# Block-built classroom robot

**Who and why**
- For programming lessons with pupils aged 11 to 15.
- Sold through a school-supplies distributor that fixes its catalogue price by tender each year and also sells single spare modules.
- Kind: a wheeled robot that pupils plug together from building blocks. It drives, follows a line and carries a small load on a tilting fork.

**Goals**
- Built, taken apart and given new cells without tools.
- Carries 30 g at the fork's tips. The fork tilts at least 15° below level and 75° above.
- 0.3 m/s on a level desk with fresh cells; turns on the spot.
- Follows a dark line 20 mm wide on a white mat.
- The controller comes out and works alone, with simple signs and two keys.
- Pupils can see the electronics of the floor sensors.

**Must fit**
- Schools' existing blocks: 10 mm grid, 20 mm cubes, sockets 6.4 mm square.
- Three AA cells, 4.5 V. Supply for 9 W with everything stalled and lit.
- Micro USB B for loading; at least three spare ports for accessories on 2.54 mm pins.
- A storage compartment 210 x 140 x 170 mm, leads plugged in, fork level.

**Limits**
- 30,000 a year.
- At most 500 g with cells.
- Pupils will turn wheels and fork by hand, stall the motors and put cells in backwards. None of this may do damage.

**Cost**
- A middle-priced product whose price is squeezed at every tender. Few different modules and short assembly matter more than looks.

**How we make things**
- We mould plastics and assemble by hand.
- Our moulds take four side slides at most, and we have no plastic welding.

The designer's answer:

I start with the loads. At the mass limit, robot and load weigh 530 g, or 5.2 N. The fork's worst case is 30 g at its tips, and pupils will also push on those tips by hand. So I need modest motors, and a place in each drive where force can escape.

For steering I compare two driven wheels and a skid with a steered axle. A steered axle needs a second servo. At 0.56 A in stall that adds 2.5 W to a 9 W supply, and the robot still can't turn on the spot. Two wheels and a sliding disc under the nose it is.

**Where the battery can go**

The controller has to come out, so it is its own box, 60 x 60 x 20 mm. It slides on rails into the nose of an expansion unit of 110 x 80 x 20 mm, with a card edge for contact and two detents to hold it.

Three AA cells with their contacts need a box 60 mm square. Behind the controller only 50 mm of deck is left. Under the chassis the two drive cases leave 40 mm between them. The box therefore stands upright behind the fork's posts, 20 mm deep. That keeps the robot short, but puts about 100 g some 30 mm behind the axle. I estimate that a quarter of the weight stays on the skid, 75 mm ahead of the axle, so the centre of mass lies about 19 mm ahead of it. I come back to that below.

**A gearbox in a 20 mm square**

The drive case has to keep to the grid, so it is 20 mm square and 80 mm long. With 1.5 mm walls it has 17 mm inside. A common 20 mm motor doesn't fit; a flat-sided one of 15.4 x 12 mm does, lying along the case. Its pinion drives a crown gear, and three spur stages of 9 to 27 teeth follow: 3 x 27 = 81 to 1. From 9,500 rpm that leaves 117 rpm, and at stall 1.5 mN m x 81 x 0.6 = 0.07 N m.

If the skid drags with 0.4 of its quarter of 5.2 N, each wheel needs 0.52 N x 35 mm / 2 = 9 mN m, against 35 rated. The 70 mm wheel then turns at about 102 rpm, which is 0.37 m/s.

The output shaft comes out of both walls, so one drive unit serves left and right. That is one module less to stock. The shaft is die-cast zinc, because its collars, key and flats then come in one shot. The gears are moulded, acetal and nylon in turn along the spur train. Three of them run on steel pins that lie in the split of the case; the last turns on the shaft. A ring of six sprung fingers between last gear and shaft should slip at about 0.12 N m, above stall.

These drives are strong enough to upset the robot. Both at stall give 0.14 N m, while the weight holds the nose down with 4.4 N x 19 mm = 0.08 N m. With nothing behind the axle, a sudden reversal could throw the robot over, and pupils' code can't be relied on to ramp the speed. On a slope it would tip backward at about 15°, or 9° with the fork upright, and it could topple off a desk onto a pupil. So each lower drive case has a heel at its rear, which touches down 33 mm behind the axle and stands 3 mm clear of the floor. The heel is hollow and open at the split, so it needs no slide, and pupils can't leave it off.

The fork upright is the worst case: the centre of mass then lies 12 mm ahead of the axle and 74 mm up. As the heels take the weight, the tyres lose their grip and stop pushing, so only the robot's own motion can carry it over. At 0.37 m/s that lifts the centre of mass by v²/2g = 7 mm at most. To pass over the heels it must rise to √(45² + 71²) = 84 mm, which is 10 mm. Standing on a slope, the robot leans back on its heels and goes over at about 27°, or 32° with the fork level.

**A fork that pupils will force**

The load takes 0.03 kg x 9.81 x 80 mm = 24 mN m. The fork's own blocks, about 33 g at 60 mm, take 19 more. The servo gives 1.6 mN m x 191 x 0.6, less 7% for its fuse: 0.17 N m at stall, and half of that rated. So 43 mN m stands against 85.

The driven block grips a serration on the servo's output with six jaws, and clicks round at about 0.22 N m. I expect a spread of 0.19 to 0.3, still above stall. A hand then feels at most about 0.3 / 0.08 = 3.8 N at the tips.

I could hang the fork on one end of the servo. Its middle would lie 25 mm from the output block's, and 3.8 N would put 95 N mm on a journal 1.2 mm long and on the potentiometer's thin shaft behind it. So the servo stands between two posts, with an idler block at the far end. The end blocks stay still and the body turns, which lets the fork plug straight onto the body's front stud. When forced, that stud sees 3.8 N x 60 mm = 228 N mm on a section of about 39 mm³, some 6 MPa in ABS.

The servo's late gears carry the most, so two are glass-filled nylon and the output is zinc. A resettable fuse in the motor's circuit ends a long stall.

**Blocks and shells for our moulds**

At 11 cubes a robot we mould 330,000 a year, so the blocks must drop out of the tool finished. The mould halves core the upright sockets and four slides form the sides, which is our limit. The studs are hollow, to keep their walls near 1.2 mm, and 0.07 mm tight at the root in a 6.4 mm socket. All of this is ABS. The sensor shells are clear polycarbonate, since the boards should be seen, and they snap together. In controller and expansion unit every port lies on the rim between the halves, so those shells need no slides. The tyres are pressed natural rubber.

**Current, cells and leads**

Both drives stalled, the servo stalled and all LEDs white draw 2 x 0.4 + 0.56 + 0.65 = 2.0 A, or 9 W. The fuse in the battery box holds 1.85 A and trips at 3.7 A, so a long total stall may trip it. In the box, lugs stand 1 mm ahead of each contact and a dimple comes forward 0.3 mm. A plus cap reaches the dimple; the flat end of a reversed cell stops on the lugs.

Motor, sensor, servo and battery leads are loose and plug in at the rear. The battery plug is too large for the motor ports.

**Building it**

At the factory, gears, shaft and motor go into the lower drive case as one train and three screws close it. Controller, expansion unit and servo are screwed too; the battery lid snaps on. In class, pupils slide in the controller and plug on beams, drives and wheels. Then come the sensor column, posts, servo, fork and battery box, and last the leads. A faulty module is unplugged and replaced whole.

**Against the brief**

- No tools: met on paper, as all that pupils join plugs or snaps; the battery lid opens with a fingernail. The force that lid and studs ask of an 11-year-old is to be tested.
- 30 g at the tips: met on torque, 43 against 85 mN m. The grip of the studs is to be tested.
- Tilt: met, 21° down, where the fork meets the deck, and 90° up. A loose load can slide off near the ends.
- Speed: met by calculation, 0.37 m/s on fresh cells; at 3.6 V it falls to about 0.29.
- Turning on the spot: met. The wheels stand 110 mm apart, so the skid's drag asks 0.52 N x 75 / 110 x 35 mm = 12 mN m of each, against 35 rated.
- Line: the sensors look down 40 mm apart, 5.3 mm above the floor, and clear a centred 20 mm line by 5 and 9 mm. They are identical, so the pair sits 2 mm off centre. Switching on the schools' mats is to be tested.
- Controller alone: met, from USB or its own battery socket, with 25 LEDs and two keys. The sensor column plugs into its underside and has to come off first.
- Visible sensors, block grid, AA cells, micro USB: met.
- Spare ports: met, four of three pins and a bus port.
- Supply: missed. The battery fuse holds 1.85 A, or 8.3 W, so 9 W lasts for a short stall only; how long is to be tested. Before release, the fuses in battery box and expansion unit must be large enough to hold 2.0 A when warm; whether lead and plug bear the higher trip current has to be worked out. The model still has the smaller fuses.
- Storage: met, 140 x 122 x 151 mm, and about 190 mm long over the servo lead's loop.
- Mass: met by estimate, 450 g.
- Abuse: reversed cells met on paper; both clutches' slip torques to be tested. The drive motors have no fuse of their own, so their heat in a stall is to be tested too.
- Price: not costed. Parts, moulds and assembly time have to be worked out before the first tender.

The weak spot is balance. A hard start still lifts the nose, until the heels touch at 5 to 6°. On a slope, a reversal at full speed may still throw the robot over: by the sum above from about 4° with the fork upright, or 9° with it level. So the heels must reach further back; how far has to be worked out, and the result is to be tested before release. The motor leads also hang low, the right one less than 2 mm above the desk, and can snag. They need clips that hold them higher, which aren't in the model yet.

design.py (build123d, millimetres) builds the pieces and their assembly, and ends with product, the parts list, where each made piece names the folder of its shop programs. Its other words: bodies: what moves as one, the first standing still; joins: how the copies of a body hold; joints: a tree, each at 0 in the pose drawn; holds_by: the pair that keeps a setting, or hand, or load; stops: copies that meet at the end of a range; couples: gears, screws, belts and cables; rolls: how it runs on the floor; cables: drawn only; order: each copy with the way it comes from, and how far; show: about six seconds of the product at work; along: threaded on before the wire is fixed; yearly: how many are made in a year; spec: the ratings, loads, sizes and flows of such a product; drives: what moves each axis; tools: tool points with their payload. Part 1 of 4:

FILE: design.py
"""Block-built school robot: two driven wheels, a servo that tilts a fork, two floor sensors and a docked controller."""
import math
from functools import cache

from build123d import *


# ---- Block system
PITCH = 10
CUBE = 2 * PITCH
CELL = PITCH / 2  # middle of a stud or socket from the middle of a face
EDGE = 0.6  # radius of a block's edges
FLOOR_R = 0.4  # inside a case, between floor and wall and round the roots of ribs and bosses
DRAFT, PIN_DRAFT = 0.55, 0.8  # degrees: on walls, on bosses and in holes
SHUT_OFF = 3  # degrees: on the sides of ports and notches, along which core and cavity shut on each other
GATE_SINK = 0.6  # a gate lies so far below a face that runs or seats
SOCKET = 6.4  # between a socket's walls and ribs
BLOCK_WALL = (PITCH - SOCKET) / 2
WEB = 1.1  # between two sockets
RIB, RIB_PITCH = 1.2, 2.8
LEAD_IN, LEAD_DEPTH = 0.3, 0.7
SOCKET_DEPTH = PITCH - BLOCK_WALL
WINDOW_DEPTH = BLOCK_WALL + 0.2
GRIP, STUD_GRIP, SHAFT_GRIP = 0.04, 0.07, 0.015  # interference of a push fit; of a stud; of a pinion, for each mm of its shaft
STUD_LENGTH, STUD_SHORT, STUD_TIP, STUD_BORE, BORE_CORNER = 8, 4.8, 6.1, 4, 0.55
BEAM_CELLS = 8
SKID_D, SKID_T, SKID_EDGE, SKID_NECK, SKID_H = 20, 2.4, 1, 9.6, 5

# ---- Layout: x from the nose, z from the floor
TYRE_R = 35
AXLE_X, AXLE_Z = 90, TYRE_R
DRIVE_Y, BEAM_X, BEAM_Y, BEAM_Z = 30, 10, 35, 50
ADAPTER_Y, HUB_Y = 40.5, 55
WHEEL_TURN = -3
COLUMN_X, SENSOR_Z = 20, 15
SPLIT_Z = 65  # seam of controller and expansion unit
POST_Y, POST_Z = 25, 85
ARM_X, ARM_Z, ARM_TILT = 80, 105, 1
FORK_X, PRONG_X, FORK_Z = 30, 10, 125
BATTERY_X = 110

# ---- Case screws, thread-forming
SCREW_D, SCREW_HEAD, SCREW_HEAD_H = 1.7, 3.2, 1.4
CASE_SCREW, SERVO_SCREW = 16, 25
PILOT, CLEAR, COUNTERBORE, COUNTERBORE_H = 1.4, 1.9, 3.6, 1.7
BOSS, SCREW_PAD, SCREW_PAD_H = 4, 5.8, 3.2
SCREW_SEAT = COUNTERBORE_H - PITCH  # from the seam of a case
END_SCREW_D, END_SCREW_L, END_SCREW_HEAD, END_PILOT = 2, 6, 5, 1.6

# ---- Wheel
HUB_TEETH, HUB_TIP, HUB_ROOT, HUB_RING = 28, 29, 24, 22.4
HUB_TOOTH = ((HUB_ROOT - 0.4, 1.65), (26.5, 1.45), (HUB_TIP, 0.6))  # radius, half width
HUB_CROSS_R, HUB_RIM_W, HUB_BEVEL_R, HUB_TIP_W = 23.7, 8.6, 26, 7  # the cross of sockets stands proud of ring and teeth
TYRE_W, TYRE_LIP, TYRE_SHOULDER, BEAD_R, BEAD_STEP = 12, 28.3, 2.6, 30.4, 0.3
TYRE_WALL, TYRE_HOLLOW, TYRE_CHANNEL, TYRE_STRETCH = 2.7, 4.4, 7.4, 0.4  # it is hollow, and stretched over the teeth
TREADS, TREAD_W, TREAD_DEPTH, TREAD_SIDE = 24, 2.6, 1.2, 32.4
ADAPTER_H, ADAPTER_WALL, ADAPTER_BOSS, CRUSH = HUB_Y - CELL - ADAPTER_Y, 1.5, 7, 0.045
ADAPTER_RIB, ADAPTER_CORNER = 1.1, 0.9  # between its four pockets, and in their corners

# ---- Drive unit: origin on the output shaft, x along the case
DRIVE_X = (-60, 20)
DRIVE_WALL, LEAD_SLOT, LEAD_SLOT_H = 1.5, 2.6, 3.4
PINCH_Y, PINCH = 7.9, 2.3  # nubs in the slot that grip the lead
DRIVE_STUDS = [(x, y) for x in (-45, -5) for y in (-CELL, CELL)]
DRIVE_SCREWS = [(-32.6, -5.2), (-13.5, 5.2), (14, 0)]
DRIVE_DOWELS = [(10, -7.6), (10, 7.6)]  # pins on the rim that locate the halves
HEEL_END, HEEL_W, HEEL_Z, HEEL_WALL, HEEL_CORNER = 34, 7, 3 - AXLE_Z, 1.4, 2  # behind the case and 3 clear of the floor: keeps the robot from falling over backward
BACKLASH, ROOT_FLARE = 0.12, 0.2  # in modules
DRIVE_FORM = dict(pressure=20, shift=0.4, addenda=(0.9, 0.9))  # degrees, and the rest in modules; a pinion's and a wheel's addendum
DRIVE_MODULE, MOTOR_TEETH, CROWN_TEETH, PINION_TEETH, WHEEL_TEETH = 0.5, 8, 24, 9, 27  # 81 to 1
STAGE = DRIVE_MODULE * (PINION_TEETH + WHEEL_TEETH) / 2
CROWN_X, SECOND_X, THIRD_X = -3 * STAGE, -2 * STAGE, -STAGE
GEAR_PIN, GEAR_PIN_L, GEAR_BORE, SLEEVE = 1.5, 18, 1.6, 3.6
GEAR_ROOM, GEAR_END = 7.3, 7.1  # half widths between the seats and over a gear
SEATS, SEAT_CORNER = ((CROWN_X, 5.2), (SECOND_X, 3.8), (THIRD_X, 3.8), (0, 6.2)), 0.55  # middle and width of the seats of pins and shaft
GATE_R, GATE_RELIEF, THRUST_BOSS, THRUST_H = 1.3, 6, 8, 0.2  # a gear's gate runs in a relief of the case
CROWN_FACE, CROWN_TIP, CROWN_DISC, CROWN_HUB, CROWN_PINION = (5.6, 6.8), 1.78, (2.8, 4.2), 6, -4.3
CROWN_END = GEAR_ROOM - 0.04  # its sleeve bears on the seat, which sets the depth of the mesh
SECOND_WHEEL, SECOND_PINION = (-6.9, -4.9), -1.6  # along the pin
THIRD_WHEEL, THIRD_PINION = (-4.2, -1.9), 3.1
OUTPUT_WHEEL, OUTPUT_SLEEVE = (-0.8, 2.8), 5.6
CLUTCH_Z, CLUTCH_R, CLUTCH_FINGERS, FINGER_T, FINGER_GAP = (-0.8, 0.4), 4.15, 6, 1, 1  # its disc, its fingers and the gap at their roots
NOSE_Z, CUP_R, CUP_WALL, DETENT = (4.8, 5.9), 4.3, 1.4, 0.3  # the fingers' noses stand so deep in the cup's notches
SHAFT_D, SHAFT_FLATS, SHAFT_END, SHAFT_PLAY, KEY_W, KEY_R = 3.5, 2.5, 18, 0.15, 1.2, 2.9
SHAFT_COLLARS = ((-GEAR_END, -6), (-1.7, CLUTCH_Z[0]))
MOTOR_X, MOTOR_PINION = -36.5, (1.8, 4.8)  # front face; pinion along the shaft
MOTOR_030 = dict(d=15.4, flats=12, length=18.6, boss=5, boss_h=1.2, shaft=1.5, shaft_l=5, knurl=MOTOR_PINION, tags=5.2, tag_l=2)
CRADLE, KNURL, KNURL_RIDGES = 1.2, 0.06, 12  # ribs that carry the motor; what the knurl adds to its shaft

# ---- Servo: origin on the axis, z toward the driven block, y downward
SERVO_X, SERVO_Z, SERVO_SPLITS = (-20, 10), (-16, 14.3), (-9, 3.7)
SERVO_WALL, SERVO_RIB = 1.2, 1.2
SERVO_CORE = ((-20, -8), (5.8, -8), (7.8, -6), (7.8, 6), (5.8, 8), (-20, 8))  # the wall behind the ribs
SERVO_ROOM_X, SERVO_ROOM_Y = (-18.7, 6.5), 6.7
SERVO_HOOPS, SERVO_RIBS_X, SERVO_STUD_Z = (-9, -2), (-10.6, -0.4), -CELL
SERVO_SCREWS = [(x, y) for x in (-17.7, 5) for y in (-6.1, 6.1)]
SERVO_CLEAR, SERVO_COLUMN, SERVO_HEAD_Z, SERVO_PAD_Z = 1.75, 3.9, -14.5, -13.5
SERVO_LEAD_Y, SERVO_LEAD_Z, LEAD_NOTCH = (-3.2, 1.5), -12.4, 4.5
SERVO_GATE_MARK = (-13.5, 0)
DECK_Z, SEAT_H = (1.4, 2.6), 2.4
FINE_MODULE, LAST_MODULE = 0.3, 0.4
SERVO_TEETH = ((8, 32), (8, 36), (10, 34), (8, 25))  # pinion and wheel of each stage, 191 to 1
SERVO_FORM = dict(pressure=25, shift=0.3, addenda=(0.9, 1))
THIRD_FORM = SERVO_FORM | dict(shift=0.4, dedendum=1.12)  # leaves a full wall round the pinion's bore
LAST_FORM = SERVO_FORM | dict(addenda=(1, 1), thicker=0.2, drafted=True)  # a nylon pinion on a zinc wheel; their drafts run opposite ways, so that the flanks lie flat on each other
SERVO_PIN_X = -LAST_MODULE * sum(SERVO_TEETH[3]) / 2
SERVO_MOTOR_X = SERVO_PIN_X - FINE_MODULE * sum(SERVO_TEETH[0]) / 2
SERVO_PIN, SERVO_PIN_L, SERVO_PIN_Z, PIN_PLAY, PIN_SEAT = 1, 12, 1, 0.08, 0.02
SERVO_LEVELS = ((2.8, 3.7, 5.35), (3.95, 5.2, 7.85), (5.45, 7.7, 11.6))  # wheel from, wheel to, pinion to
PIN_BOSS, PIN_BOSS_RELIEF = 4.4, 3.2  # under the first gear, whose ring gate runs in the relief
SERVO_GATE_POCKET, SERVO_GATE_SINK = 2.2, 0.3  # the third gear's ring gate lies in a pocket of its back
SERVO_PINION = (1.4, 3)  # along the motor's shaft
SERVO_OUTPUT, THRUST_D, JOURNAL_D, JOURNAL_PLAY = (7.95, 11.5), 8.5, 7.7, 0.12
SPLINES, SPLINE_D, SPLINE_DEPTH, SPLINE_FLANK, SPLINE_TOP = 24, 7.6, 0.24, 55, 15.7  # the clutch's serration
OUTPUT_NECK, OUTPUT_PILOT = 5, 1.85
JAWS, JAW_D, JAW_SLIT, JAW_Z, JAW_WELL, JAW_GRIP = 6, 9.2, 1, (14.5, 20.6), 12, 0.03  # the clutch's jaws, from tip to root
LUG_R, LUG_ANGLE, STOP_R, STOP_ANGLES = 5.6, 20, 7.6, (115, 150)  # the lug meets its stops at 95 degrees each way
MOTOR_N20 = dict(d=12, flats=10, length=15, boss=4, boss_h=0.7, shaft=1, shaft_l=3.4, knurl=SERVO_PINION, tags=3.6, tag_l=0.9)
POT_D, POT_H, POT_FLAT, POT_SHAFT, POT_KEY, POT_TOP = 9, 4.5, 4, 1.4, 0.4, 12
POT_KEY_L = 1.5  # only the shaft's tip is flatted: it stays round where it enters the output gear, whose tilt it takes
POT_BOND, POT_SEAT = 0.05, 3.5  # line and length of the retaining compound that takes the play out of the shaft's flat in the output gear
POT_LEGS = [(3, y) for y in (-2.2, 0, 2.2)]
SERVO_BOARD_X, SERVO_BOARD_Y, SERVO_BOARD_Z, SERVO_BOARD_T = (-6.8, 6.1), 6.2, -8, 1
SERVO_WIRES = [(0.2, y) for y in (-2.2, 0, 2.2)]  # signal, plus, minus
SERVO_MOTOR_WIRES = [(-5.2, -4.2), (1.2, 4.7)]  # the second lies behind the fuse
IDLER_BOSS, IDLER_COLLAR, IDLER_COLLAR_H, IDLER_SPIGOT, IDLER_PLAY = 9, 11.6, 2, 3.8, 0.2
GUARD_D, GUARD_H, GUARD_BORE, GUARD_SLIT = 12.4, 3, 10.1, 1.4  # round the jaws
END_ROOM = 5.6  # for the screw's head amid the sockets

# ---- Controller and expansion unit: x from the nose, z from the seam
SHELL_H, SHELL_WALL, SHELL_SKIN, SHELL_EDGE, SHELL_CORNER = 10, 1.8, 1.6, 1, 1.8
CEILING = SHELL_H - SHELL_SKIN
DOCK_L, DOCK_W, CORE, BAY_GAP = 110, 80, 60, 0.1
COVER_SEAM = ((35, 21), (41.5, 21), (44, 18.5))
COVER_STEP, COVER_CHANNEL = ((37.5, 22), (42, 22), (45, 19)), 0.5  # a shallow channel runs between seam and step
SEAM_GAP = 0.16
SIDE_GATE_X, SIDE_GATE, SIDE_GATE_RECESS = 23.5, (2, 0.8), 4.4  # the top's gate lies in a recess of its rim, clear of the dock
REAR_GATE_Y, REAR_GATE_RELIEF = 18.5, (6, 1.7)  # those of base and cover stand in a relief of the bay
MATRIX_X, MATRIX, LED_PITCH = 24, 35, 7
EYE_X, EYE, KEY_Y = 10.7, 7, 23.8
BUTTON_X, BUTTON = 22.3, (7.6, 7)
VENT_X, VENT = 32, 1.6
BUZZER_AT = (20.5, -21.5)  # under the board
SOUND_HOLES = [(BUZZER_AT[0] + 2 * k * VENT, BUZZER_AT[1] - VENT) for k in (-1, 0, 1)]  # in the floor below it
CAP_GAP, CAP_PROUD, FLANGE, TRAVEL = 0.15, 0.5, 0.8, 0.25
FLANGE_GAP = 0.4  # between a cap's flange and the shell, so that no tolerance holds a key down
USB_PORT, BATT_PORT = (0.5, 8.2, -3.8), (-18.7, 7.8, -7.3)  # middle, width at the bottom, bottom
RESET_Y, RESET_CAP = -8, (4.8, 3.8)
POWER_X, POWER_CAP = 63, (7.6, 3.6)
BOARD_T, BOARD_CORNER = 1.6, 0.8
CORE_BOARD_Z, CORE_BOARD_X, CORE_BOARD_Y = -1, (2.1, 57.6), 27.9
CORE_SCREWS = [(x, s * y) for x, y in ((4.5, 25.6), (29.4, 25.6)) for s in (-1, 1)]
COVER_SCREWS = [(55, s * 24.5) for s in (-1, 1)]
CORE_STUDS = [(25, -15), (25, 15)]
CORE_PROPS = [(48, -17), (12, 12)]  # posts under the board
WINDOW_LEG, PANE_RIB = 1.6, 0.8
CORE_PINS, CORE_PIN, CORE_PIN_HOLE = [(3.9, -13.5), (3.9, 13.5)], 1.4, 1.5  # locate the board in the top
TAB_T, TAB_H, TAB_PLAY, TAB_LEAD = 0.85, 1.2, 0.08, 8  # tabs on the rims of top and cover that locate the base; their lead-in in degrees
SIDE_TAB_X, FRONT_TAB_Y, REAR_TAB_Y = (14.5, 20), (8, 20), (22.5, 27.2)
RAIL_X, RAIL, RAIL_H, RAIL_PLAY, CLICK_X, CLICK_R, CLICK = (22, 58), 0.7, 1.6, 0.15, 12, 2, 0.45
DOCK_BOARD_Z, DOCK_BOARD_X, DOCK_BOARD_Y, DOCK_BOARD_EAR = -6.6, (62.3, 107.8), 37.8, (58, 32.1)
DOCK_TOP = DOCK_BOARD_Z + BOARD_T
ARM_SCREWS = [(8, -35), (8, 35)]
DOCK_SCREWS = [(98, -34.8), (98, 34.8)]
DOCK_PROPS = [(65.5, -22), (65.5, 22), (92, 0)]
DOCK_STUDS = [(x, y) for x in (25, 65) for y in (-BEAM_Y, BEAM_Y)]
DECK_SOCKETS = [(x, s * y) for x in (75, 85, 95) for y in (15, 25) for s in (-1, 1)]
LEFT_PORTS = {"P16": 74, "P15": 85.2}
RIGHT_PORTS = {"P14": 68, "P2": 78, "I2C": 89}
REAR_PORTS = {"P13": -20.5, "M1": -10.5, "M2": -1.5, "BATT": 7.5, "P0": 17.5, "P1": 28.5}
PORT_WAYS = {"P16": 3, "P15": 3, "P14": 3, "P2": 3, "I2C": 4, "M1": 2, "P13": 3, "BATT": 2, "P0": 3, "P1": 3, "M2": 2}
FINGERS, FINGER_L, TONGUE = 9, 3.5, 12  # card edge, 2.54 pitch, contacts on both faces
EDGE_SOCKET_X, EDGE_SOCKET_Y, EDGE_SOCKET_TOP, EDGE_LEGS_X = (52.6, 65), 13.4, 3, (66, 68.54)

# ---- Connectors and switches, to their makers' sizes
INCH_PITCH, HEADER_PIN, HEADER_Z, HEADER_L = 2.54, 0.64, 2.4, 6
PH = dict(pitch=2, over=3.9, height=4.8, floor=0.6, axis=2.4, depth=6, post=0.5, leg=6.25, ribs=1, feet=0)  # JST PH, side entry
XH = dict(pitch=2.5, over=4.9, height=5.75, floor=0.6, axis=3.4, depth=7, post=0.64, leg=None, ribs=2, feet=0)  # JST XH, top entry
XH_SIDE = XH | dict(height=6.1, floor=0.95, axis=3.75, leg=7.6, feet=11.5)  # JST XH, side entry: for the battery, whose plug is too large for the other ports
HOUSING_WALL, PLUG_PROUD, CONTACT, LEG_OUT = 0.6, 3, 0.5, 0.8
LEG_HOLE, PIN_HOLE = 1, 0.8  # in a board: for posts 0.64 square and tabs, for other legs and wires
TOP_SWITCH = dict(w=6, body=3.5, top=7, plunger=3.5, legs=[(x, y, 0.15) for x in (-3.7, 3.7) for y in (-2.25, 2.25)])
SIDE_SWITCH = dict(w=4.5, body=3.2, top=5.2, plunger=2, legs=[(x, -2, -0.1) for x in (-1.3, 1.3)], tabs=[(x, -2.25, 2.6) for x in (-2.4, 2.4)])
SIDE_CAP_FLANGE, SIDE_CAP_BORE = 0.9, 1.4
BACKSTOP, BACKSTOP_GAP = 1.3, 0.05  # a rib of the shell behind each side switch takes the finger's force
SIDE_CAP_H = CAP_PROUD + SHELL_WALL + FLANGE_GAP + SIDE_CAP_FLANGE
USB, USB_BEVEL = (5, 7.5, 2.5), 0.6
USB_LEGS_X, USB_LEG_W, USB_SHEET = (-2.4, -4.2), 0.7, 0.3  # four legs of the shell, soldered through the board, take the plug's leverage
WIRE, THIN_WIRE = 1.3, 0.6
CLAMP_L, CLAMP_T = 1.6, 0.5  # a band crimped round a lead

# ---- Floor sensor: origin in the middle of its cube
SENSOR_SPLIT, SENSOR_WALL, SENSOR_LIP, SENSOR_BOARD_Z, SENSOR_BOARD = -2.5, 1.1, 1.1, 1.3, 17.4
SENSOR_RIBS, LATCH_W, LATCH_Z, BARB = (-5.5, 0, 5.5), 7, (-1.3, 0.4), 0.45
BOARD_ROOM, LATCH_PLAY = 0.2, 0.15  # over the board and under the barbs, so that the thickest board lets them drop in
SENSOR_PORT, SENSOR_WAYS, OPTO_AT, OPTO_Z = (1.2, -5.6), 4, (0, 2), -9.7  # the front way of the plug is empty
OPTO, OPTO_LEGS = (10.2, 5.8, 7), (5.5, 2.54)  # TCRT5000

# ---- Battery box: z from the face with the studs, y along the cells
BOX, TRAY_H, LID_H, BOX_WALL, BOX_EDGE = 60, 17, 3, 1.5, 1
BOX_STUDS = [(25, CELL), (-25, -CELL)]
AA_D, AA_L = 14.3, 50.3
CELL_PITCH, CELL_X, CELL_Z = 15, (-9.6, 5.4, 20.4), BOX_WALL + AA_D / 2
BAY_Y = -0.5  # the cells lie off the middle, so that the black lead has a channel behind the upper contacts
PLATE_Y, PLATE_T, PLATE_H, PLATE_GAP, PLATE_CORNER, PLATE_HOLE = 27.2, 0.3, 13.8, 2.2, 0.8, (-4.8, 12.2)
PLATE_STOP, PLATE_BARBS, BARB_RAMP, BARB_LAND, BARB_R = 1.4, (3, 7), 1.5, 0.5, 0.15  # ribs between the contacts, and the barbs that bite into them
DIMPLE_D, DIMPLE_H = 2.8, 0.3  # embossed toward each cell: the shortest plus cap of an IEC LR6 cell reaches it between the lugs, or a spring stands round it
SPRING_D, SPRING_WIRE, SPRING_COILS, SPRING_FREE, SPRING_L = 5, 0.5, 3, 7, 2 * PLATE_Y - DIMPLE_H - AA_L
LID_LIP, LID_LIP_WALL, LID_RIBS, PLATE_LUG, LUG_W = 1.5, 1.3, (-12, 12), 1, 4.2
HOOK_X, HOOK_Y, HOOK_W, HOOK_T, HOOK_Z, HOOK_TOP, HOOK_BARB = -24.9, 4, 6, 1.4, 8.5, 10.7, 0.6  # holds the lid's left side
CATCH_W, CATCH_Z, CATCH_BARB, NAIL_NOTCH = 10, (13.4, 15.3), 0.55, (12, 8, 1)  # its right side; the notch's middle, width and depth
GROMMET_AT, GROMMET_HOLE, GROMMET_BORE, GROMMET_STEPS = (-23.5, 10.5), 5, 3, ((7, 1.2), (5, 2.8))  # each step's square, and how far it stands out
ANCHOR_Y, ANCHOR_X, ANCHOR_TOP = (-26.6, -25.4), (-20.3, -19.1), 12.8  # the slotted wall that takes the lead's pull, and its brace
FUSE, FUSE_AT, FUSE_LEGS, FUSE_WIRE = (3, 11, 10.2), (-19.7, -10.5), 5.1, 0.5  # resettable, at the cells' plus end

CUT = Mode.SUBTRACT
STANDING = (Align.CENTER, Align.CENTER, Align.MIN)


# ======== Features that many pieces share

def about(middle, size):
    return middle - size / 2, middle + size / 2


def lean(height, draft=DRAFT):
    """What the draft takes off over that height."""
    return abs(height) * math.tan(math.radians(draft))


def prism(outline, z, draft=0):
    """The outline raised from z[0] to z[1]; draft narrows it on the way."""
    with BuildPart() as part:
        extrude(outline, amount=abs(z[1] - z[0]), dir=(0, 0, 1), taper=draft)
    return Pos(0, 0, z[0]) * (part.part if z[1] > z[0] else part.part.mirror(Plane.XY))


def slab(x, y, z, corner=0, draft=0):
    """A block over the spans x, y and z."""
    with BuildSketch() as outline, Locations((sum(x) / 2, sum(y) / 2)):
        size = abs(x[1] - x[0]), abs(y[1] - y[0])
        RectangleRounded(*size, corner) if corner else Rectangle(*size)
    return prism(outline.sketch, z, draft)


def notch(x, y, z):
    """An opening in a rim at z[0], with leaning sides; x and y are its spans at its bottom z[1]."""
    flare = lean(z[1] - z[0], SHUT_OFF)
    return slab(*[(min(span) - flare, max(span) + flare) for span in (x, y)], z, draft=SHUT_OFF)


def peg(at, d, z, draft=0):
    """A round post or hole, d across at z[0]."""
    plane = Plane((*at, z[0]), x_dir=(1, 0, 0), z_dir=(0, 0, z[1] - z[0]))
    height = abs(z[1] - z[0])
    return Solid.make_cone(d / 2, d / 2 - height * math.tan(math.radians(draft)), height, plane) if draft else Solid.make_cylinder(d / 2, height, plane)


def star(points, root, crest, z):
    """A serration or straight knurl between two diameters."""
    with BuildSketch() as outline:
        radii = [(root if k % 2 else crest) / 2 for k in range(2 * points)]
        Polygon(*[(r * math.cos(k * math.pi / points), r * math.sin(k * math.pi / points)) for k, r in enumerate(radii)], align=None)
    return prism(outline.sketch, z)


def sector(radii, angles, z):
    """A piece of a ring."""
    with BuildPart() as part:
        with BuildSketch(Plane.XZ), Locations((sum(radii) / 2, sum(z) / 2)):
            Rectangle(radii[1] - radii[0], abs(z[1] - z[0]))
        revolve(axis=Axis.Z, revolution_arc=angles[1] - angles[0])
    return part.part.rotate(Axis.Z, angles[0])


def across_y(corners, y):
    """The outline (x, z) drawn out over the span y."""
    with BuildPart() as part:
        with BuildSketch(Plane.XZ.offset(-sum(y) / 2)):
            Polygon(*corners, align=None)
        extrude(amount=abs(y[1] - y[0]) / 2, both=True)
    return part.part


def rounded_off(body, z, edge):
    """The body, which runs from z[0] to z[1], with round edges at z[1]."""
    with BuildPart() as part:
        add(body)
        fillet(part.faces().sort_by(Axis.Z)[-1 if z[1] > z[0] else 0].edges(), edge)
    return part.part


def rooted(body, floor, radius=FLOOR_R):
    """The rib or boss that stands or hangs on z = floor, with a fillet round its root."""
    box = body.bounding_box()
    way = math.copysign(1, box.center().Z - floor)
    ground = slab((box.min.X - PITCH, box.max.X + PITCH), (box.min.Y - PITCH, box.max.Y + PITCH), (floor, floor - way * PITCH))
    with BuildPart() as part:
        add([ground, body])
        face = part.faces().filter_by(Plane.XY).filter_by_position(Axis.Z, *about(floor, 0.01))[0]
        fillet(face.inner_wires().edges(), radius)
        add(ground, mode=CUT)
    return part.part


def tub(x, y, z, corner, edge):
    """The outside or the hollow of a shell: widest at its rim z[0]."""
    return rounded_off(slab(x, y, z, corner, DRAFT), z, edge)


def screw_tube(at, outside, end):
    """Pad and tube that carry a case screw from the outer face to end."""
    way = math.copysign(1, end - outside)
    pad = outside + way * min(SCREW_PAD_H, abs(end - outside))
    return [peg(at, SCREW_PAD, (outside + way, pad)), peg(at, BOSS + 0.3, (outside + way, end), PIN_DRAFT)]


def screw_way(at, outside, end):
    """Counterbore and clearance hole in that tube."""
    way = math.copysign(1, end - outside)
    return [peg(at, COUNTERBORE, (outside, outside + way * COUNTERBORE_H)), peg(at, CLEAR, (outside, end)), peg(at, CLEAR + 0.2, (end, outside + way * COUNTERBORE_H), PIN_DRAFT)]


def pilot(at, z, relief=1):
    """The hole, open at z[0], in which a case screw forms its thread; it starts wider, so that the boss doesn't split."""
    step = z[0] + math.copysign(relief, z[1] - z[0])
    return Part() + peg(at, CLEAR, (z[0], step), PIN_DRAFT) + peg(at, PILOT, (step, z[1]), PIN_DRAFT)


def square_core(size, z):
    """A square hollow with round corners, open at z[0]."""
    with BuildPart() as core:
        add(slab(about(0, size), about(0, size), z, draft=DRAFT))
        fillet(core.edges().filter_by(Plane.XY, reverse=True), BORE_CORNER)
    return rounded_off(core.part, z, FLOOR_R)


@cache
def stud(length=STUD_LENGTH):
    """A hollow square stud on z = 0, with a narrowed tip."""
    root, waist = SOCKET + STUD_GRIP, length / 2
    with BuildPart() as part:
        with BuildSketch():
            RectangleRounded(root, root, 0.6)
        extrude(amount=waist, taper=DRAFT)
        extrude(part.faces().sort_by(Axis.Z)[-1], amount=waist, taper=math.degrees(math.atan2((root - STUD_TIP) / 2, waist)))
        chamfer(part.faces().sort_by(Axis.Z)[-1].edges(), LEAD_IN)
        add(square_core(STUD_BORE, (length, 0)), mode=CUT)
    return part.part


@cache
def socket_rib(depth, length):
    """A round-nosed rib below z = 0, from x = 0 outward, with a lead-in at its nose."""
    draft = DRAFT if depth > WINDOW_DEPTH else 0
    grow = 2 * lean(depth) if draft else 0
    with BuildPart() as rib:
        with BuildSketch(Plane.XY.offset(-depth)), Locations((length / 2, 0)):
            SlotOverall(length + grow, RIB + grow)
        extrude(amount=depth, taper=draft)
        add(slab(about(-RIB, 2 * (RIB + LEAD_IN)), about(0, 2 * RIB), (0, -LEAD_DEPTH), draft=30), mode=CUT)
    return rib.part


def socket_ribs(sides, depth, length=2 * BLOCK_WALL):
    """Two ribs on each of the sides named (E, N, W, S)."""
    return [Rot(0, 0, 90 * "ENWS".index(side)) * Pos(SOCKET / 2, y) * socket_rib(depth, length) for side in sides for y in about(0, RIB_PITCH)]


@cache
def socket(ribbed, depth, corner=0):
    """What a socket takes out below z = 0: its walls are plain, or stand back behind ribs."""
    west, east, south, north = ((PITCH - WEB) / 2 if side in ribbed else SOCKET / 2 for side in "WESN")
    with BuildPart() as part:
        add(slab((-west, east), (-south, north), (0, -depth), corner, DRAFT if depth > WINDOW_DEPTH else 0))
        add(socket_ribs(ribbed, depth), mode=CUT)
    return part.part


def face_sockets(z, quadrants, depth):
    """Sockets in the quadrants of a block's top (z > 0) or bottom; quadrant 0 is +x +y."""
    one = Pos(CELL, CELL, abs(z)) * socket("WS", depth)
    return [Rot(0, 0, 90 * k) * (one if z > 0 else one.mirror(Plane.XY)) for k in quadrants]


def side_face(k):
    """A block's side k (0 is +x), seen from outside with the block's z up."""
    return Rot(0, 0, 90 * k) * Plane.YZ.offset(PITCH).location


def flat_windows():
    """The socket in the left half of each side of a block that is one pitch thick."""
    return [side_face(k) * Pos(-CELL, 0) * socket("E", WINDOW_DEPTH) for k in range(4)]


# ======== Blocks

def cube_cells(half):
    """Sockets from the top and from the open bottom of a cube or half cube; the stud's quadrant is closed."""
    blind = PITCH - WEB / 2 if half == PITCH else SOCKET_DEPTH
    return face_sockets(half, (1, 2, 3), half), face_sockets(-half, (1, 2, 3), half) + face_sockets(-half, (0,), blind)


def cube_windows(k):
    """The two sockets on a diagonal of a cube's side k; the one under the stud goes deep."""
    return [side_face(k) * Pos(-CELL, CELL) * socket("ES", PITCH - WEB / 2 if k == 1 else WINDOW_DEPTH), side_face(k) * Pos(CELL, -CELL) * socket("WN", WINDOW_DEPTH)]


@cache
def make_cube():
    with BuildPart() as cube:
        Box(CUBE, CUBE, CUBE)
        fillet(cube.edges(), EDGE)
        add(sum(cube_cells(PITCH), []), mode=CUT)
        add([window for k in range(4) for window in cube_windows(k)], mode=CUT)
        with Locations((CELL, CELL, PITCH)):
            add(stud(STUD_SHORT))
    return cube.part


@cache
def make_half_cube():
    with BuildPart() as block:
        Box(CUBE, CUBE, PITCH)
        fillet(block.edges(), EDGE)
        add(sum(cube_cells(CELL), []), mode=CUT)
        add(flat_windows(), mode=CUT)
        with Locations((CELL, CELL, CELL)):
            add(stud())
    return block.part


def flat_cells():
    """Two sockets on a diagonal in each large face."""
    return face_sockets(CELL, (0, 2), SOCKET_DEPTH), face_sockets(-CELL, (1, 3), SOCKET_DEPTH)


@cache
def make_flat_block():
    with BuildPart() as block:
        Box(CUBE, CUBE, PITCH)
        fillet(block.edges(), EDGE)
        add(sum(flat_cells(), []), mode=CUT)
        add(flat_windows(), mode=CUT)
        add(side_face(2) * Pos(CELL, 0) * stud())
    return block.part


@cache
def make_post_block():
    with BuildPart() as block:
        add(make_flat_block())
        add(side_face(0) * Pos(CELL, 0) * stud())
    return block.part


def beam_sockets(turn):
    """The sockets in one long face of the beam; they go through, across and upright in turn."""
    ribbed = ["E", *["WE"] * (BEAM_CELLS - 2), "W"]
    return [Rot(turn, 0, 0) * Pos(CELL + k * PITCH, 0, CELL) * socket(ribbed[k], CELL) for k in range(1 - turn // 90 % 2, BEAM_CELLS, 2)]


@cache
def make_beam():
    with BuildPart() as beam:
        add(slab((0, BEAM_CELLS * PITCH), (-CELL, CELL), (-CELL, CELL)))
        fillet(beam.edges(), EDGE)
        for turn in (0, 90, 180, 270):
            add(beam_sockets(turn), mode=CUT)
        add(Rot(0, -90, 0) * stud(STUD_SHORT))
    return beam.part


@cache
def make_skid():
    with BuildPart() as skid:
        Cylinder(SKID_D / 2, SKID_T, align=STANDING)
        fillet(skid.edges().filter_by(GeomType.CIRCLE), SKID_EDGE)
        add(peg((0, 0), SKID_NECK, (SKID_T, SKID_H)))
        with Locations((0, 0, SKID_H)):
            add(stud())
        add(square_core(STUD_BORE - 0.3, (SKID_H + FLOOR_R, SKID_T)), mode=CUT)  # cored
    return skid.part


# ======== Wheel

def hub_pocket(x, y):
    """What the webs and the ring leave open within the spans x and y."""
    with BuildPart() as pocket:
        add(slab(x, y, (CELL, 0), draft=DRAFT))
        add(peg((0, 0), 2 * HUB_RING, (CELL, 0), 2 * PIN_DRAFT), mode=Mode.INTERSECT)
    return pocket.part


def hub_rim_socket():
    """A socket against the hub's ring, whose outer ribs run out to the ring."""
    with BuildPart() as pocket:
        add(hub_pocket((PITCH + WEB / 2, HUB_TIP), about(CELL, PITCH - WEB)))
        with Locations((PITCH + CELL, CELL, CELL)):
            add(socket_ribs("NWS", CELL) + socket_ribs("E", CELL, PITCH), mode=CUT)
    return pocket.part


@cache
def make_hub():
    rim, outer, side = hub_rim_socket(), (PITCH + WEB / 2, HUB_TIP), HUB_RIM_W / 2
    with BuildSketch() as tooth:
        Polygon(*[(r, -w) for r, w in HUB_TOOTH], *HUB_TOOTH[::-1], align=None)
    with BuildPart() as relief:
        with BuildSketch(Plane.XZ):
            Polygon((HUB_RING - 1, CELL), (HUB_RING - 1, side), (HUB_BEVEL_R, side), (HUB_TIP, HUB_TIP_W / 2), (TYRE_R, HUB_TIP_W / 2), (TYRE_R, CELL), align=None)
        revolve(axis=Axis.Z)
        with PolarLocations(0, 2, angular_range=180):
            add(slab(about(0, 2 * TYRE_R), about(0, 2 * (PITCH + WEB / 2)), (0, CELL)) & peg((0, 0), 2 * HUB_CROSS_R, (0, CELL)), mode=CUT)
    with BuildPart() as hub:
        add(peg((0, 0), 2 * HUB_ROOT, (0, CELL), DRAFT))
        with PolarLocations(0, HUB_TEETH):
            add(prism(tooth.sketch, (0, CELL), DRAFT))
        add(relief.part, mode=CUT)
        add(slab((0, TYRE_R), (0, TYRE_R), (0, CELL)), mode=Mode.INTERSECT)
        add([Pos(CELL, CELL, CELL) * socket("WESN", CELL), rim, rim.mirror(Plane((0, 0, 0), z_dir=(1, -1, 0))), hub_pocket(outer, outer)], mode=CUT)
        for plane in (Plane.XY, Plane.XZ, Plane.YZ):
            mirror(about=plane)
    return hub.part


@cache
def make_tyre():
    side, seat = TYRE_W / 2, HUB_TIP - TYRE_STRETCH
    with BuildPart() as groove:
        with BuildSketch(Plane.XZ):
            Polygon((TYRE_R + 1, 0), (TYRE_R + 1, side + 1), (TREAD_SIDE, side + 1), (TREAD_SIDE, side - 0.8), (TYRE_R - TREAD_DEPTH, side - TYRE_SHOULDER), (TYRE_R - TREAD_DEPTH, 0), align=None)
            mirror(about=Plane.XZ)
        extrude(amount=TREAD_W / 2, both=True)
    with BuildPart() as tyre:
        with BuildSketch(Plane.XZ) as section:
            with Locations((TYRE_LIP, 0)):
                Rectangle(TYRE_R - TYRE_LIP, TYRE_W, align=(Align.MIN, Align.CENTER))
            fillet(section.vertices().group_by(Axis.X)[-1], TYRE_SHOULDER)
            with Locations((0, side), (0, -side)):
                Rectangle(2 * BEAD_R, 2 * BEAD_STEP, mode=CUT)
            fillet(section.vertices().group_by(Axis.X)[0], 0.4)
            Rectangle(2 * seat, TYRE_CHANNEL, mode=CUT)  # the lips close over the hub's teeth
            RectangleRounded(2 * (TYRE_R - TYRE_WALL), TYRE_HOLLOW, 1.5, mode=CUT)
        revolve(axis=Axis.Z)
        with PolarLocations(0, TREADS, start_angle=180 / TREADS - WHEEL_TURN):
            add(groove.part, mode=CUT)
    return tyre.part


def flatted(d, flats, z, draft=0):
    """A round with two flats that face y."""
    with BuildSketch() as outline:
        Circle(d / 2)
        Rectangle(d + 1, flats, mode=Mode.INTERSECT)
    return prism(outline.sketch, z, draft)


def adapter_room():
    inside = about(0, CUBE - 2 * ADAPTER_WALL)
    return slab(inside, inside, (0, ADAPTER_H - BLOCK_WALL))


def adapter_pocket():
    """One of the four pockets between wall, ribs and boss, rounded with half the wall"""
    depth, span = (0, ADAPTER_H - BLOCK_WALL), (ADAPTER_RIB / 2, PITCH - ADAPTER_WALL)
    with BuildPart() as pocket:
        add(slab(span, span, depth, draft=DRAFT))
        add(peg((0, 0), ADAPTER_BOSS, depth[::-1], PIN_DRAFT), mode=CUT)
        fillet(pocket.edges().filter_by(Plane.XY, reverse=True), ADAPTER_CORNER)
    return rounded_off(pocket.part, depth, ADAPTER_WALL / 2)


@cache
def make_adapter():
    """Carries the hub on two studs."""
    under = ADAPTER_H - BLOCK_WALL
    with BuildPart() as adapter:
        add(tub(about(0, CUBE), about(0, CUBE), (0, ADAPTER_H), 1, EDGE))
        with PolarLocations(0, 4):
            add(adapter_pocket(), mode=CUT)
        add(flatted(SHAFT_D - GRIP, SHAFT_FLATS - GRIP, (0, DRIVE_Y + SHAFT_END - ADAPTER_Y)), mode=CUT)
        with PolarLocations((SHAFT_D + RIB) / 2 - CRUSH, 2):  # crush ribs
            add(peg((0, 0), RIB, (0, under)))
        add(peg((0, 0), SHAFT_D + 2 * LEAD_IN, (0, LEAD_DEPTH), 45), mode=CUT)
        with Locations((CELL, CELL, ADAPTER_H), (-CELL, -CELL, ADAPTER_H)):
            add(stud())
    return adapter.part


# ======== Gears

def half_tooth(teeth, pressure, shift, r):
    """Half the angle of an involute tooth at radius r, in modules."""
    pressure = math.radians(pressure)
    there = math.acos(min(1, teeth / 2 * math.cos(pressure) / r))
    return (math.pi / 2 + 2 * shift * math.tan(pressure) - BACKLASH / 2) / teeth + math.tan(pressure) - pressure - math.tan(there) + there


def gear_outline(module, teeth, pressure, shift, addenda, dedendum=1.25, thicker=0, grow=0):
    """Involute teeth, one of them on +x, grown all round by grow. Pinions are shifted out and made thicker; wheels give up as much."""
    way, addendum = (1, addenda[0]) if teeth < 17 else (-1, addenda[1])
    base, grow = teeth / 2 * math.cos(math.radians(pressure)), grow / module
    root, tip = teeth / 2 - dedendum + way * shift + grow, teeth / 2 + addendum + way * shift + grow
    neck = root + 1.25 * ROOT_FLARE
    foot = max(neck, base)
    flank = [(r, half_tooth(teeth, pressure, way * shift, r) + way * thicker / teeth + grow / base) for r in (foot, 0.6 * foot + 0.4 * tip, tip)]
    spot = lambda r, angle: (module * r * math.cos(angle), module * r * math.sin(angle))
    step, gap = 2 * math.pi / teeth, flank[0][1]
    descent = [(foot, gap), *([(neck, gap)] if neck < foot else []), (root, gap + ROOT_FLARE / root)]
    floor = descent + [(r, step - angle) for r, angle in descent[::-1]]
    with BuildLine() as tooth:
        ThreePointArc(*[spot(r, -angle) for r, angle in flank])
        Line(spot(tip, -flank[2][1]), spot(*flank[2]))
        ThreePointArc(*[spot(*point) for point in flank])
        Polyline(*[spot(*point) for point in floor])
    return Face(Wire([edge.rotate(Axis.Z, 360 * k / teeth) for k in range(teeth) for edge in tooth.edges()]))


def toothed(module, teeth, z, drafted=False, **form):
    """A gear over the span z. Drafted teeth narrow toward z[1], and have their size halfway along."""
    if not drafted:
        return prism(gear_outline(module, teeth, **form), z)
    ends = [Pos(0, 0, end) * gear_outline(module, teeth, grow=s * lean(z[1] - z[0]) / 2, **form) for s, end in zip((1, -1), z)]
    with BuildPart() as gear:
        loft(ends, ruled=True)
    return gear.part


def meshing(angle, teeth, other, toward):
    """The angle of the gear that meshes, in the direction toward, with one that stands at angle."""
    return toward + 180 + 180 / other - (angle - toward) * teeth / other


def motor_pinion(module, teeth, shaft, z, form):
    with BuildPart() as pinion:
        add(toothed(module, teeth, z, **form))
        add(peg((0, 0), shaft * (1 - SHAFT_GRIP), z), mode=CUT)
    return pinion.part


def can_motor(d, flats, length, boss, boss_h, shaft, tags, tag_l, **_):
    """A flat-sided brushed motor, its front on z = 0."""
    with BuildPart() as motor:
        add(flatted(d, flats, (0, -length)))
        fillet(motor.faces().sort_by(Axis.Z)[-1].edges(), 0.5)
        add([peg((0, 0), boss, (0, boss_h)), peg((0, 0), boss - 1, (-length, -length - boss_h))])
        add([slab(about(x, 0.3), about(0, 1.4), (-length, -length - tag_l)) for x in (-tags, tags)])
        add(peg((0, 0), shaft + 0.04, (boss_h, 1 - length)), mode=CUT)
    return motor.part


def motor_shaft(length, shaft, shaft_l, knurl, **_):
    with BuildPart() as part:
        add(peg((0, 0), shaft, (1.05 - length, shaft_l)))
        chamfer(part.edges().sort_by(Axis.Z)[-1], 0.1)
        add(star(KNURL_RIDGES, shaft - KNURL, shaft + KNURL, knurl))
    return part.part


# ======== Drive unit

def drive_room(side):
    half = PITCH - DRIVE_WALL
    return slab((DRIVE_X[0] + DRIVE_WALL, DRIVE_X[1] - DRIVE_WALL), (-half, half), (0, side * half))


def drive_hollows(side):
    """The rooms of motor and gears, between the seats and the motor's front rib, with round corners"""
    depth = (0, side * (PITCH - DRIVE_WALL))
    with BuildSketch() as outline:
        with Locations((sum(DRIVE_X) / 2, 0)):
            Rectangle(DRIVE_X[1] - DRIVE_X[0] - 2 * DRIVE_WALL, CUBE - 2 * DRIVE_WALL)
        for x, width in SEATS:
            with Locations((x, -PITCH), (x, PITCH)):
                Rectangle(width, 2 * (PITCH - GEAR_ROOM), mode=CUT)
        with Locations((MOTOR_X + CRADLE / 2, 0)):
            Rectangle(CRADLE - 2 * lean(depth[1]), CUBE, mode=CUT)
        fillet(outline.vertices(), SEAT_CORNER)
    return [rounded_off(prism(room, depth, DRAFT), depth, FLOOR_R) for room in outline.faces()]


def drive_notches():
    """Seats of the gear pins and the output shaft, and the slot for the lead."""
    across = Rot(90, 0, 0)
    seats = [across * peg((x, 0), GEAR_PIN, about(0, GEAR_PIN_L + 0.1)) for x in (CROWN_X, SECOND_X, THIRD_X)]
    return [*seats, across * peg((0, 0), SHAFT_D + SHAFT_PLAY, about(0, CUBE + 2)), slab((DRIVE_X[0] - 1, DRIVE_X[0] + LEAD_SLOT), about(0, CUBE + 2), about(0, LEAD_SLOT_H))]


def drive_shell(side):
    """What the top (side 1) and bottom (-1) of the case share."""
    half, floor = PITCH - DRIVE_WALL, side * (PITCH - DRIVE_WALL)
    back, boss = MOTOR_X - MOTOR_030["length"], MOTOR_030["boss"]
    along = Rot(0, 90, 0)
    with BuildPart() as case:
        add(tub(DRIVE_X, about(0, CUBE), (0, side * PITCH), 0.9, EDGE))
        add(drive_hollows(side), mode=CUT)
        for x, way in ((0, 1), (SECOND_X, -1)):  # reliefs for the gates of output gear and second gear
            add(slab(about(x, PITCH), (0, way * (GEAR_ROOM + GATE_SINK)), (0, side * GATE_RELIEF / 2), draft=DRAFT), mode=CUT)
        thrust = THIRD_WHEEL[0] - THRUST_H - (GEAR_ROOM - GEAR_END)
        add(rooted(slab(about(THIRD_X, CRADLE), (-half, thrust), (floor, side * GATE_RELIEF / 2), draft=DRAFT), floor))  # locates the third gear, clear of its gate
        add(rooted(slab((back - CRADLE, back), about(0, boss + 2), (floor, 0), draft=DRAFT), floor))
        add([rooted(slab(about(x, CRADLE), about(0, 2 * half + 1), (floor, side * MOTOR_030["flats"] / 2)), floor) for x in (MOTOR_X - 4, back + 4)])
        add(slab((MOTOR_X + CRADLE / 2, DRIVE_SCREWS[0][0]), about(DRIVE_SCREWS[0][1], BOSS - 1.4), (floor, 0), draft=DRAFT))  # ties the front boss to the motor's rib
        add([along * peg((0, 0), boss, (MOTOR_X - 1, MOTOR_X + 2)), along * peg((0, 0), boss - 1, (back - 2, back + 1))], mode=CUT)
        add(drive_notches(), mode=CUT)
        add([slab((DRIVE_X[0] + 0.1, DRIVE_X[0] + DRIVE_WALL), about(y, RIB), (side * LEAD_SLOT_H / 2, side * PINCH / 2)) for y in (-PINCH_Y, PINCH_Y)])
    return case.part


@cache
def make_drive_top():
    floor = PITCH - DRIVE_WALL
    with BuildPart() as case:
        add(drive_shell(1))
        add([rooted(peg(at, BOSS, (floor, 0), PIN_DRAFT), floor) for at in DRIVE_SCREWS] + [peg(at, BOSS - 0.4, (floor, 0), PIN_DRAFT) for at in DRIVE_DOWELS])
        add([pilot(at, (0, floor)) for at in DRIVE_SCREWS] + [peg(at, 1.55, (0, floor), PIN_DRAFT) for at in DRIVE_DOWELS], mode=CUT)
        with Locations(*[(*at, PITCH) for at in DRIVE_STUDS]):
            add(stud())
    return case.part


@cache
def make_drive_bottom():
    with BuildPart() as case:
        add(drive_shell(-1))
        add(tub((DRIVE_X[1] - DRIVE_WALL + 0.3, HEEL_END), about(0, HEEL_W), (0, HEEL_Z), HEEL_CORNER, SHELL_EDGE))  # heel
        add(tub((DRIVE_X[1] + 0.1, HEEL_END - HEEL_WALL), about(0, HEEL_W - 2 * HEEL_WALL), (0, HEEL_Z + HEEL_WALL), 0.8, FLOOR_R), mode=CUT)  # cored from the seam
        add([part for at in DRIVE_SCREWS for part in screw_tube(at, -PITCH, 0)])
        add([peg(at, BOSS - 1.4, (DRIVE_WALL - PITCH, 0), PIN_DRAFT) for at in DRIVE_DOWELS] + [peg(at, 1.4, (0, 1.5), 3) for at in DRIVE_DOWELS])
        add([part for at in DRIVE_SCREWS for part in screw_way(at, -PITCH, 0)], mode=CUT)
    return case.part


@cache
def make_drive_pinion():
    return motor_pinion(DRIVE_MODULE, MOTOR_TEETH, MOTOR_030["shaft"], MOTOR_PINION, DRIVE_FORM)

def crown_section(r):
    """A crown tooth at radius r: the rack that rolls there with the motor's pinion."""
    pressure, shift = DRIVE_FORM["pressure"], DRIVE_FORM["shift"]
    rolling = max(r * MOTOR_TEETH / CROWN_TEETH, DRIVE_MODULE * MOTOR_TEETH / 2)
    slope = math.tan(math.acos(DRIVE_MODULE * MOTOR_TEETH / 2 * math.cos(math.radians(pressure)) / rolling))
    half = math.pi * r / CROWN_TEETH - rolling * half_tooth(MOTOR_TEETH, pressure, shift, rolling / DRIVE_MODULE) - DRIVE_MODULE * BACKLASH / 2
    edge = [(half + (z - rolling) * slope, z) for z in (CROWN_TIP, CROWN_DISC[0] + 0.05)]
    with BuildSketch(Plane.YZ.offset(r)) as section:
        Polygon(*edge, *[(-y, z) for y, z in edge[::-1]], align=None)
    return section.sketch


@cache
def make_crown_gear():
    sections = [crown_section(r) for r in (CROWN_FACE[0], DRIVE_MODULE * CROWN_TEETH / 2, CROWN_FACE[1])]
    with BuildPart() as tooth:
        loft(sections, ruled=True)
    with BuildPart() as gear:
        add(peg((0, 0), 2 * CROWN_FACE[1] + 0.4, CROWN_DISC))
        with PolarLocations(0, CROWN_TEETH):
            add(tooth.part)
        add(peg((0, 0), CROWN_HUB + 0.2, (CROWN_DISC[0], CROWN_PINION), PIN_DRAFT))
        add(toothed(DRIVE_MODULE, PINION_TEETH, (CROWN_PINION, -GEAR_END), **DRIVE_FORM))
        add(peg((0, 0), SLEEVE, (CROWN_DISC[1], CROWN_END), PIN_DRAFT))
        add(peg((0, 0), GEAR_BORE, (-GEAR_END, CROWN_END)), mode=CUT)  # bears at both ends, so that the mesh can't tilt it
        add(peg((0, 0), GEAR_BORE + 2 * LEAD_IN, (CROWN_END, CROWN_END - LEAD_IN), 45), mode=CUT)  # leads the pin in, and clears the edges of its seat
    return gear.part


def cluster_gear(wheel, pinion):
    """Runs on its pin under wheel and pinion; in the sleeve the bore flares."""
    back = wheel[0] - THRUST_H
    with BuildPart() as gear:
        add(toothed(DRIVE_MODULE, WHEEL_TEETH, wheel, **DRIVE_FORM))
        add(toothed(DRIVE_MODULE, PINION_TEETH, (wheel[1], pinion), **DRIVE_FORM))
        add([peg((0, 0), SLEEVE, (pinion, GEAR_END), PIN_DRAFT), peg((0, 0), THRUST_BOSS, (wheel[0], back), PIN_DRAFT)])
        add([peg((0, 0), GEAR_BORE, (back, pinion)), peg((0, 0), GEAR_BORE + 0.05, (pinion, GEAR_END), -PIN_DRAFT)], mode=CUT)
    return gear.part


@cache
def make_second_gear():
    return cluster_gear(SECOND_WHEEL, SECOND_PINION)


@cache
def make_third_gear():
    return cluster_gear(THIRD_WHEEL, THIRD_PINION)


def detent(tip):
    """A V with flanks of 45 degrees that points along x, cut off at the radius tip."""
    apex, foot = CUP_R + DETENT + 0.25, CUP_R - 0.25
    with BuildSketch() as outline:
        Polygon((foot, foot - apex), (tip, tip - apex), (tip, apex - tip), (foot, apex - foot), align=None)
    return outline.sketch


@cache
def make_output_gear():
    """Turns freely on the shaft, and drives the clutch's noses by the notches of its cup."""
    cup = (OUTPUT_WHEEL[0], NOSE_Z[1] + 0.2)
    flare = lean(cup[1] - cup[0])
    with BuildSketch() as mouth:
        Circle(CUP_R + flare)
        with PolarLocations(flare * math.sqrt(2), 2 * CLUTCH_FINGERS):
            add(detent(CUP_R + DETENT + 0.05))
    with BuildPart() as gear:
        add(toothed(DRIVE_MODULE, WHEEL_TEETH, OUTPUT_WHEEL, **DRIVE_FORM))
        add(peg((0, 0), 2 * (CUP_R + CUP_WALL), (OUTPUT_WHEEL[1], GEAR_END), PIN_DRAFT))
        add(prism(mouth.sketch, cup, DRAFT), mode=CUT)
        add(peg((0, 0), OUTPUT_SLEEVE, (cup[1], CLUTCH_Z[1] + 0.1), PIN_DRAFT))
        add(peg((0, 0), SHAFT_D + SHAFT_PLAY, (OUTPUT_WHEEL[0], GEAR_END)), mode=CUT)
    return gear.part


def clutch_outside():
    return peg((0, 0), 2 * CLUTCH_R, (CLUTCH_Z[0], NOSE_Z[1]), -DRAFT)


def clutch_gaps():
    gap = notch((CLUTCH_R - 1.5 * FINGER_T, CUP_R + 1), about(0, FINGER_GAP), (NOSE_Z[1], CLUTCH_Z[1]))
    return [gap.rotate(Axis.Z, (k + 0.5) * 360 / CLUTCH_FINGERS) for k in range(CLUTCH_FINGERS)]


@cache
def make_clutch():
    """Keyed to the shaft; its fingers spring out of the notches at about 0.12 N m, either way round."""
    fingers = (CLUTCH_Z[1], NOSE_Z[1])
    with BuildPart() as clutch:
        add(clutch_outside())
        add(peg((0, 0), 2 * (CLUTCH_R - FINGER_T), fingers, -PIN_DRAFT), mode=CUT)
        add(clutch_gaps(), mode=CUT)
        with PolarLocations(0, CLUTCH_FINGERS):
            add(prism(detent(CUP_R + DETENT), NOSE_Z))
        add([peg((0, 0), SHAFT_D - GRIP, CLUTCH_Z), slab(about(0, 2 * KEY_R + 0.3), about(0, KEY_W), CLUTCH_Z)], mode=CUT)
    return clutch.part


@cache
def make_output_shaft():
    """Comes out of both walls, so that one unit serves left and right"""
    with BuildPart() as shaft:
        add(peg((0, 0), SHAFT_D, about(0, 2 * SHAFT_END)))
        chamfer(shaft.edges().filter_by(GeomType.CIRCLE), LEAD_IN)
        add([slab(about(0, PITCH), (s * SHAFT_FLATS / 2, s * CELL), (end * (ADAPTER_Y - DRIVE_Y), end * CUBE)) for s in (-1, 1) for end in (-1, 1)], mode=CUT)
        add([peg((0, 0), OUTPUT_SLEEVE, z) for z in SHAFT_COLLARS])
        add(slab(about(0, 2 * KEY_R), about(0, KEY_W), CLUTCH_Z))
    return shaft.part


# ======== Servo

@cache
def servo_outside():
    """The ribbed body, which its three sections are cut from."""
    (front, rear), (low, high), wide = SERVO_X, SERVO_Z, about(0, CUBE)
    band = (SERVO_HOOPS[0] + SERVO_RIB, SERVO_HOOPS[1])
    with BuildPart() as frame:
        add(slab(SERVO_X, wide, SERVO_Z))
        fillet(frame.edges(), EDGE)
    with BuildSketch() as wall:
        Polygon(*SERVO_CORE, align=None)
    with BuildPart() as body:
        add(prism(wall.sketch, SERVO_Z))
        add([slab(SERVO_X, wide, z) for z in ((low, low + SERVO_WALL), (high - SERVO_WALL, high), *[(z, z + SERVO_RIB) for z in SERVO_HOOPS])])
        add(slab((front, front + SERVO_WALL), wide, SERVO_Z))
        add([slab((rear - SERVO_WALL, rear), (s * (PITCH - SERVO_WALL), s * PITCH), z) for s in (-1, 1) for z in ((low, SERVO_SPLITS[1]), (SERVO_SPLITS[1] + LEAD_NOTCH, high))])
        add([slab(about(x, SERVO_RIB), wide, z) for x in SERVO_RIBS_X for z in ((low, band[0]), (band[1], high))])
        add(slab(about(SERVO_RIBS_X[1], SERVO_RIB), (0, PITCH), band))
        add([slab((0, rear), about(0, SERVO_RIB), z) for z in ((band[1], SERVO_SPLITS[1]), (SERVO_SPLITS[1] + LEAD_NOTCH, high))])
        add([slab(about(x, SOCKET + 0.2), about(y, SOCKET + 0.2), band) for x, y in ((-15, 6.7), (-CELL, -6.7), (6.7, CELL))])  # stud roots
        add(frame.part, mode=Mode.INTERSECT)
        add([slab((rear - SERVO_WALL, rear), SERVO_LEAD_Y, z) for z in ((low, low + SERVO_WALL), *[(z, z + SERVO_RIB) for z in SERVO_HOOPS])], mode=CUT)  # notches for the lead
    return body.part


def servo_room(z):
    """The hollow of a section, open at z[0], between the four screw columns."""
    with BuildSketch() as outline:
        with Locations((sum(SERVO_ROOM_X) / 2, 0)):
            Rectangle(SERVO_ROOM_X[1] - SERVO_ROOM_X[0], 2 * SERVO_ROOM_Y)
        with Locations(*SERVO_SCREWS):
            Circle(SERVO_COLUMN / 2, mode=CUT)
    return prism(outline.sketch, z, DRAFT)


def servo_section(z):
    with BuildPart() as section:
        add(servo_outside())
        add(slab(about(0, 3 * CUBE), about(0, 3 * CUBE), z), mode=Mode.INTERSECT)
    return section.part


def servo_head_recesses():
    low = (SERVO_Z[0], SERVO_HEAD_Z)
    return [peg(at, COUNTERBORE, low) for at in SERVO_SCREWS] + [slab((SERVO_X[0], x), about(y, COUNTERBORE - 0.8), low) for x, y in SERVO_SCREWS[:2]]


IDLER_FACE = -2 * PITCH  # inner face of the idler block
IDLER_SEAT = IDLER_FACE - BLOCK_WALL - IDLER_PLAY  # the screw's head stops here and leaves the block free


@cache
def make_servo_cover():
    floor, split = SERVO_Z[0] + SERVO_WALL, SERVO_SPLITS[0]
    with BuildPart() as cover:
        add(servo_section((SERVO_Z[0], split)))
        add(servo_room((split, floor)), mode=CUT)
        add([peg(at, SCREW_PAD, (floor, SERVO_PAD_Z)) & slab((SERVO_X[0] + EDGE, SERVO_X[1]), about(0, CUBE), SERVO_Z) for at in SERVO_SCREWS])
        add(SERVO_MOTOR_AT * flatted(MOTOR_N20["d"] + 0.1, MOTOR_N20["flats"] + 0.1, (SERVO_PAD_Z - DECK_Z[0], -MOTOR_N20["length"] - 0.1)), mode=CUT)  # clears the motor
        add(slab((SERVO_ROOM_X[1] - 1, SERVO_X[1]), SERVO_LEAD_Y, (SERVO_LEAD_Z, split)), mode=CUT)
        add(peg((0, 0), IDLER_BOSS, (SERVO_Z[0], IDLER_FACE + 0.1), PIN_DRAFT))
        add(peg((0, 0), IDLER_BOSS - 2 * SERVO_WALL, (floor, IDLER_FACE + 0.1 + SERVO_WALL), PIN_DRAFT), mode=CUT)
        add([peg((0, 0), IDLER_SPIGOT, (IDLER_FACE + 0.5, IDLER_SEAT)), peg((0, 0), BOSS, (IDLER_FACE + 0.5, floor + 0.8), PIN_DRAFT)])
        add(peg((0, 0), END_PILOT, (IDLER_SEAT, IDLER_SEAT + END_SCREW_L + 0.7), PIN_DRAFT), mode=CUT)
        add(peg((SERVO_MOTOR_X, 0), 3, (floor, DECK_Z[0] - MOTOR_N20["length"] - MOTOR_N20["boss_h"])))  # backs the motor
        add([slab(about(0, 1.2), (s * (SERVO_BOARD_Y - 0.55), s * (SERVO_ROOM_Y + 0.5)), (floor, split), draft=DRAFT) for s in (-1, 1)])  # back the board
        add(servo_head_recesses() + [peg(at, SERVO_CLEAR, (SERVO_HEAD_Z, split), -PIN_DRAFT) for at in SERVO_SCREWS], mode=CUT)
        add(peg(SERVO_GATE_MARK, 2, (SERVO_Z[0], SERVO_Z[0] + 0.2)), mode=CUT)
    return cover.part


def pot_outline(grow, z):
    """The potentiometer's can, with the flat that keeps it from turning."""
    with BuildSketch() as outline:
        Circle(POT_D / 2 + grow)
        with Locations((-POT_FLAT - grow, 0)):
            Rectangle(POT_D, 2 * POT_D, align=(Align.MAX, Align.CENTER), mode=CUT)
    return prism(outline.sketch, z)


SERVO_MOTOR_AT = Pos(SERVO_MOTOR_X, 0, DECK_Z[0]) * Rot(0, 0, 90)
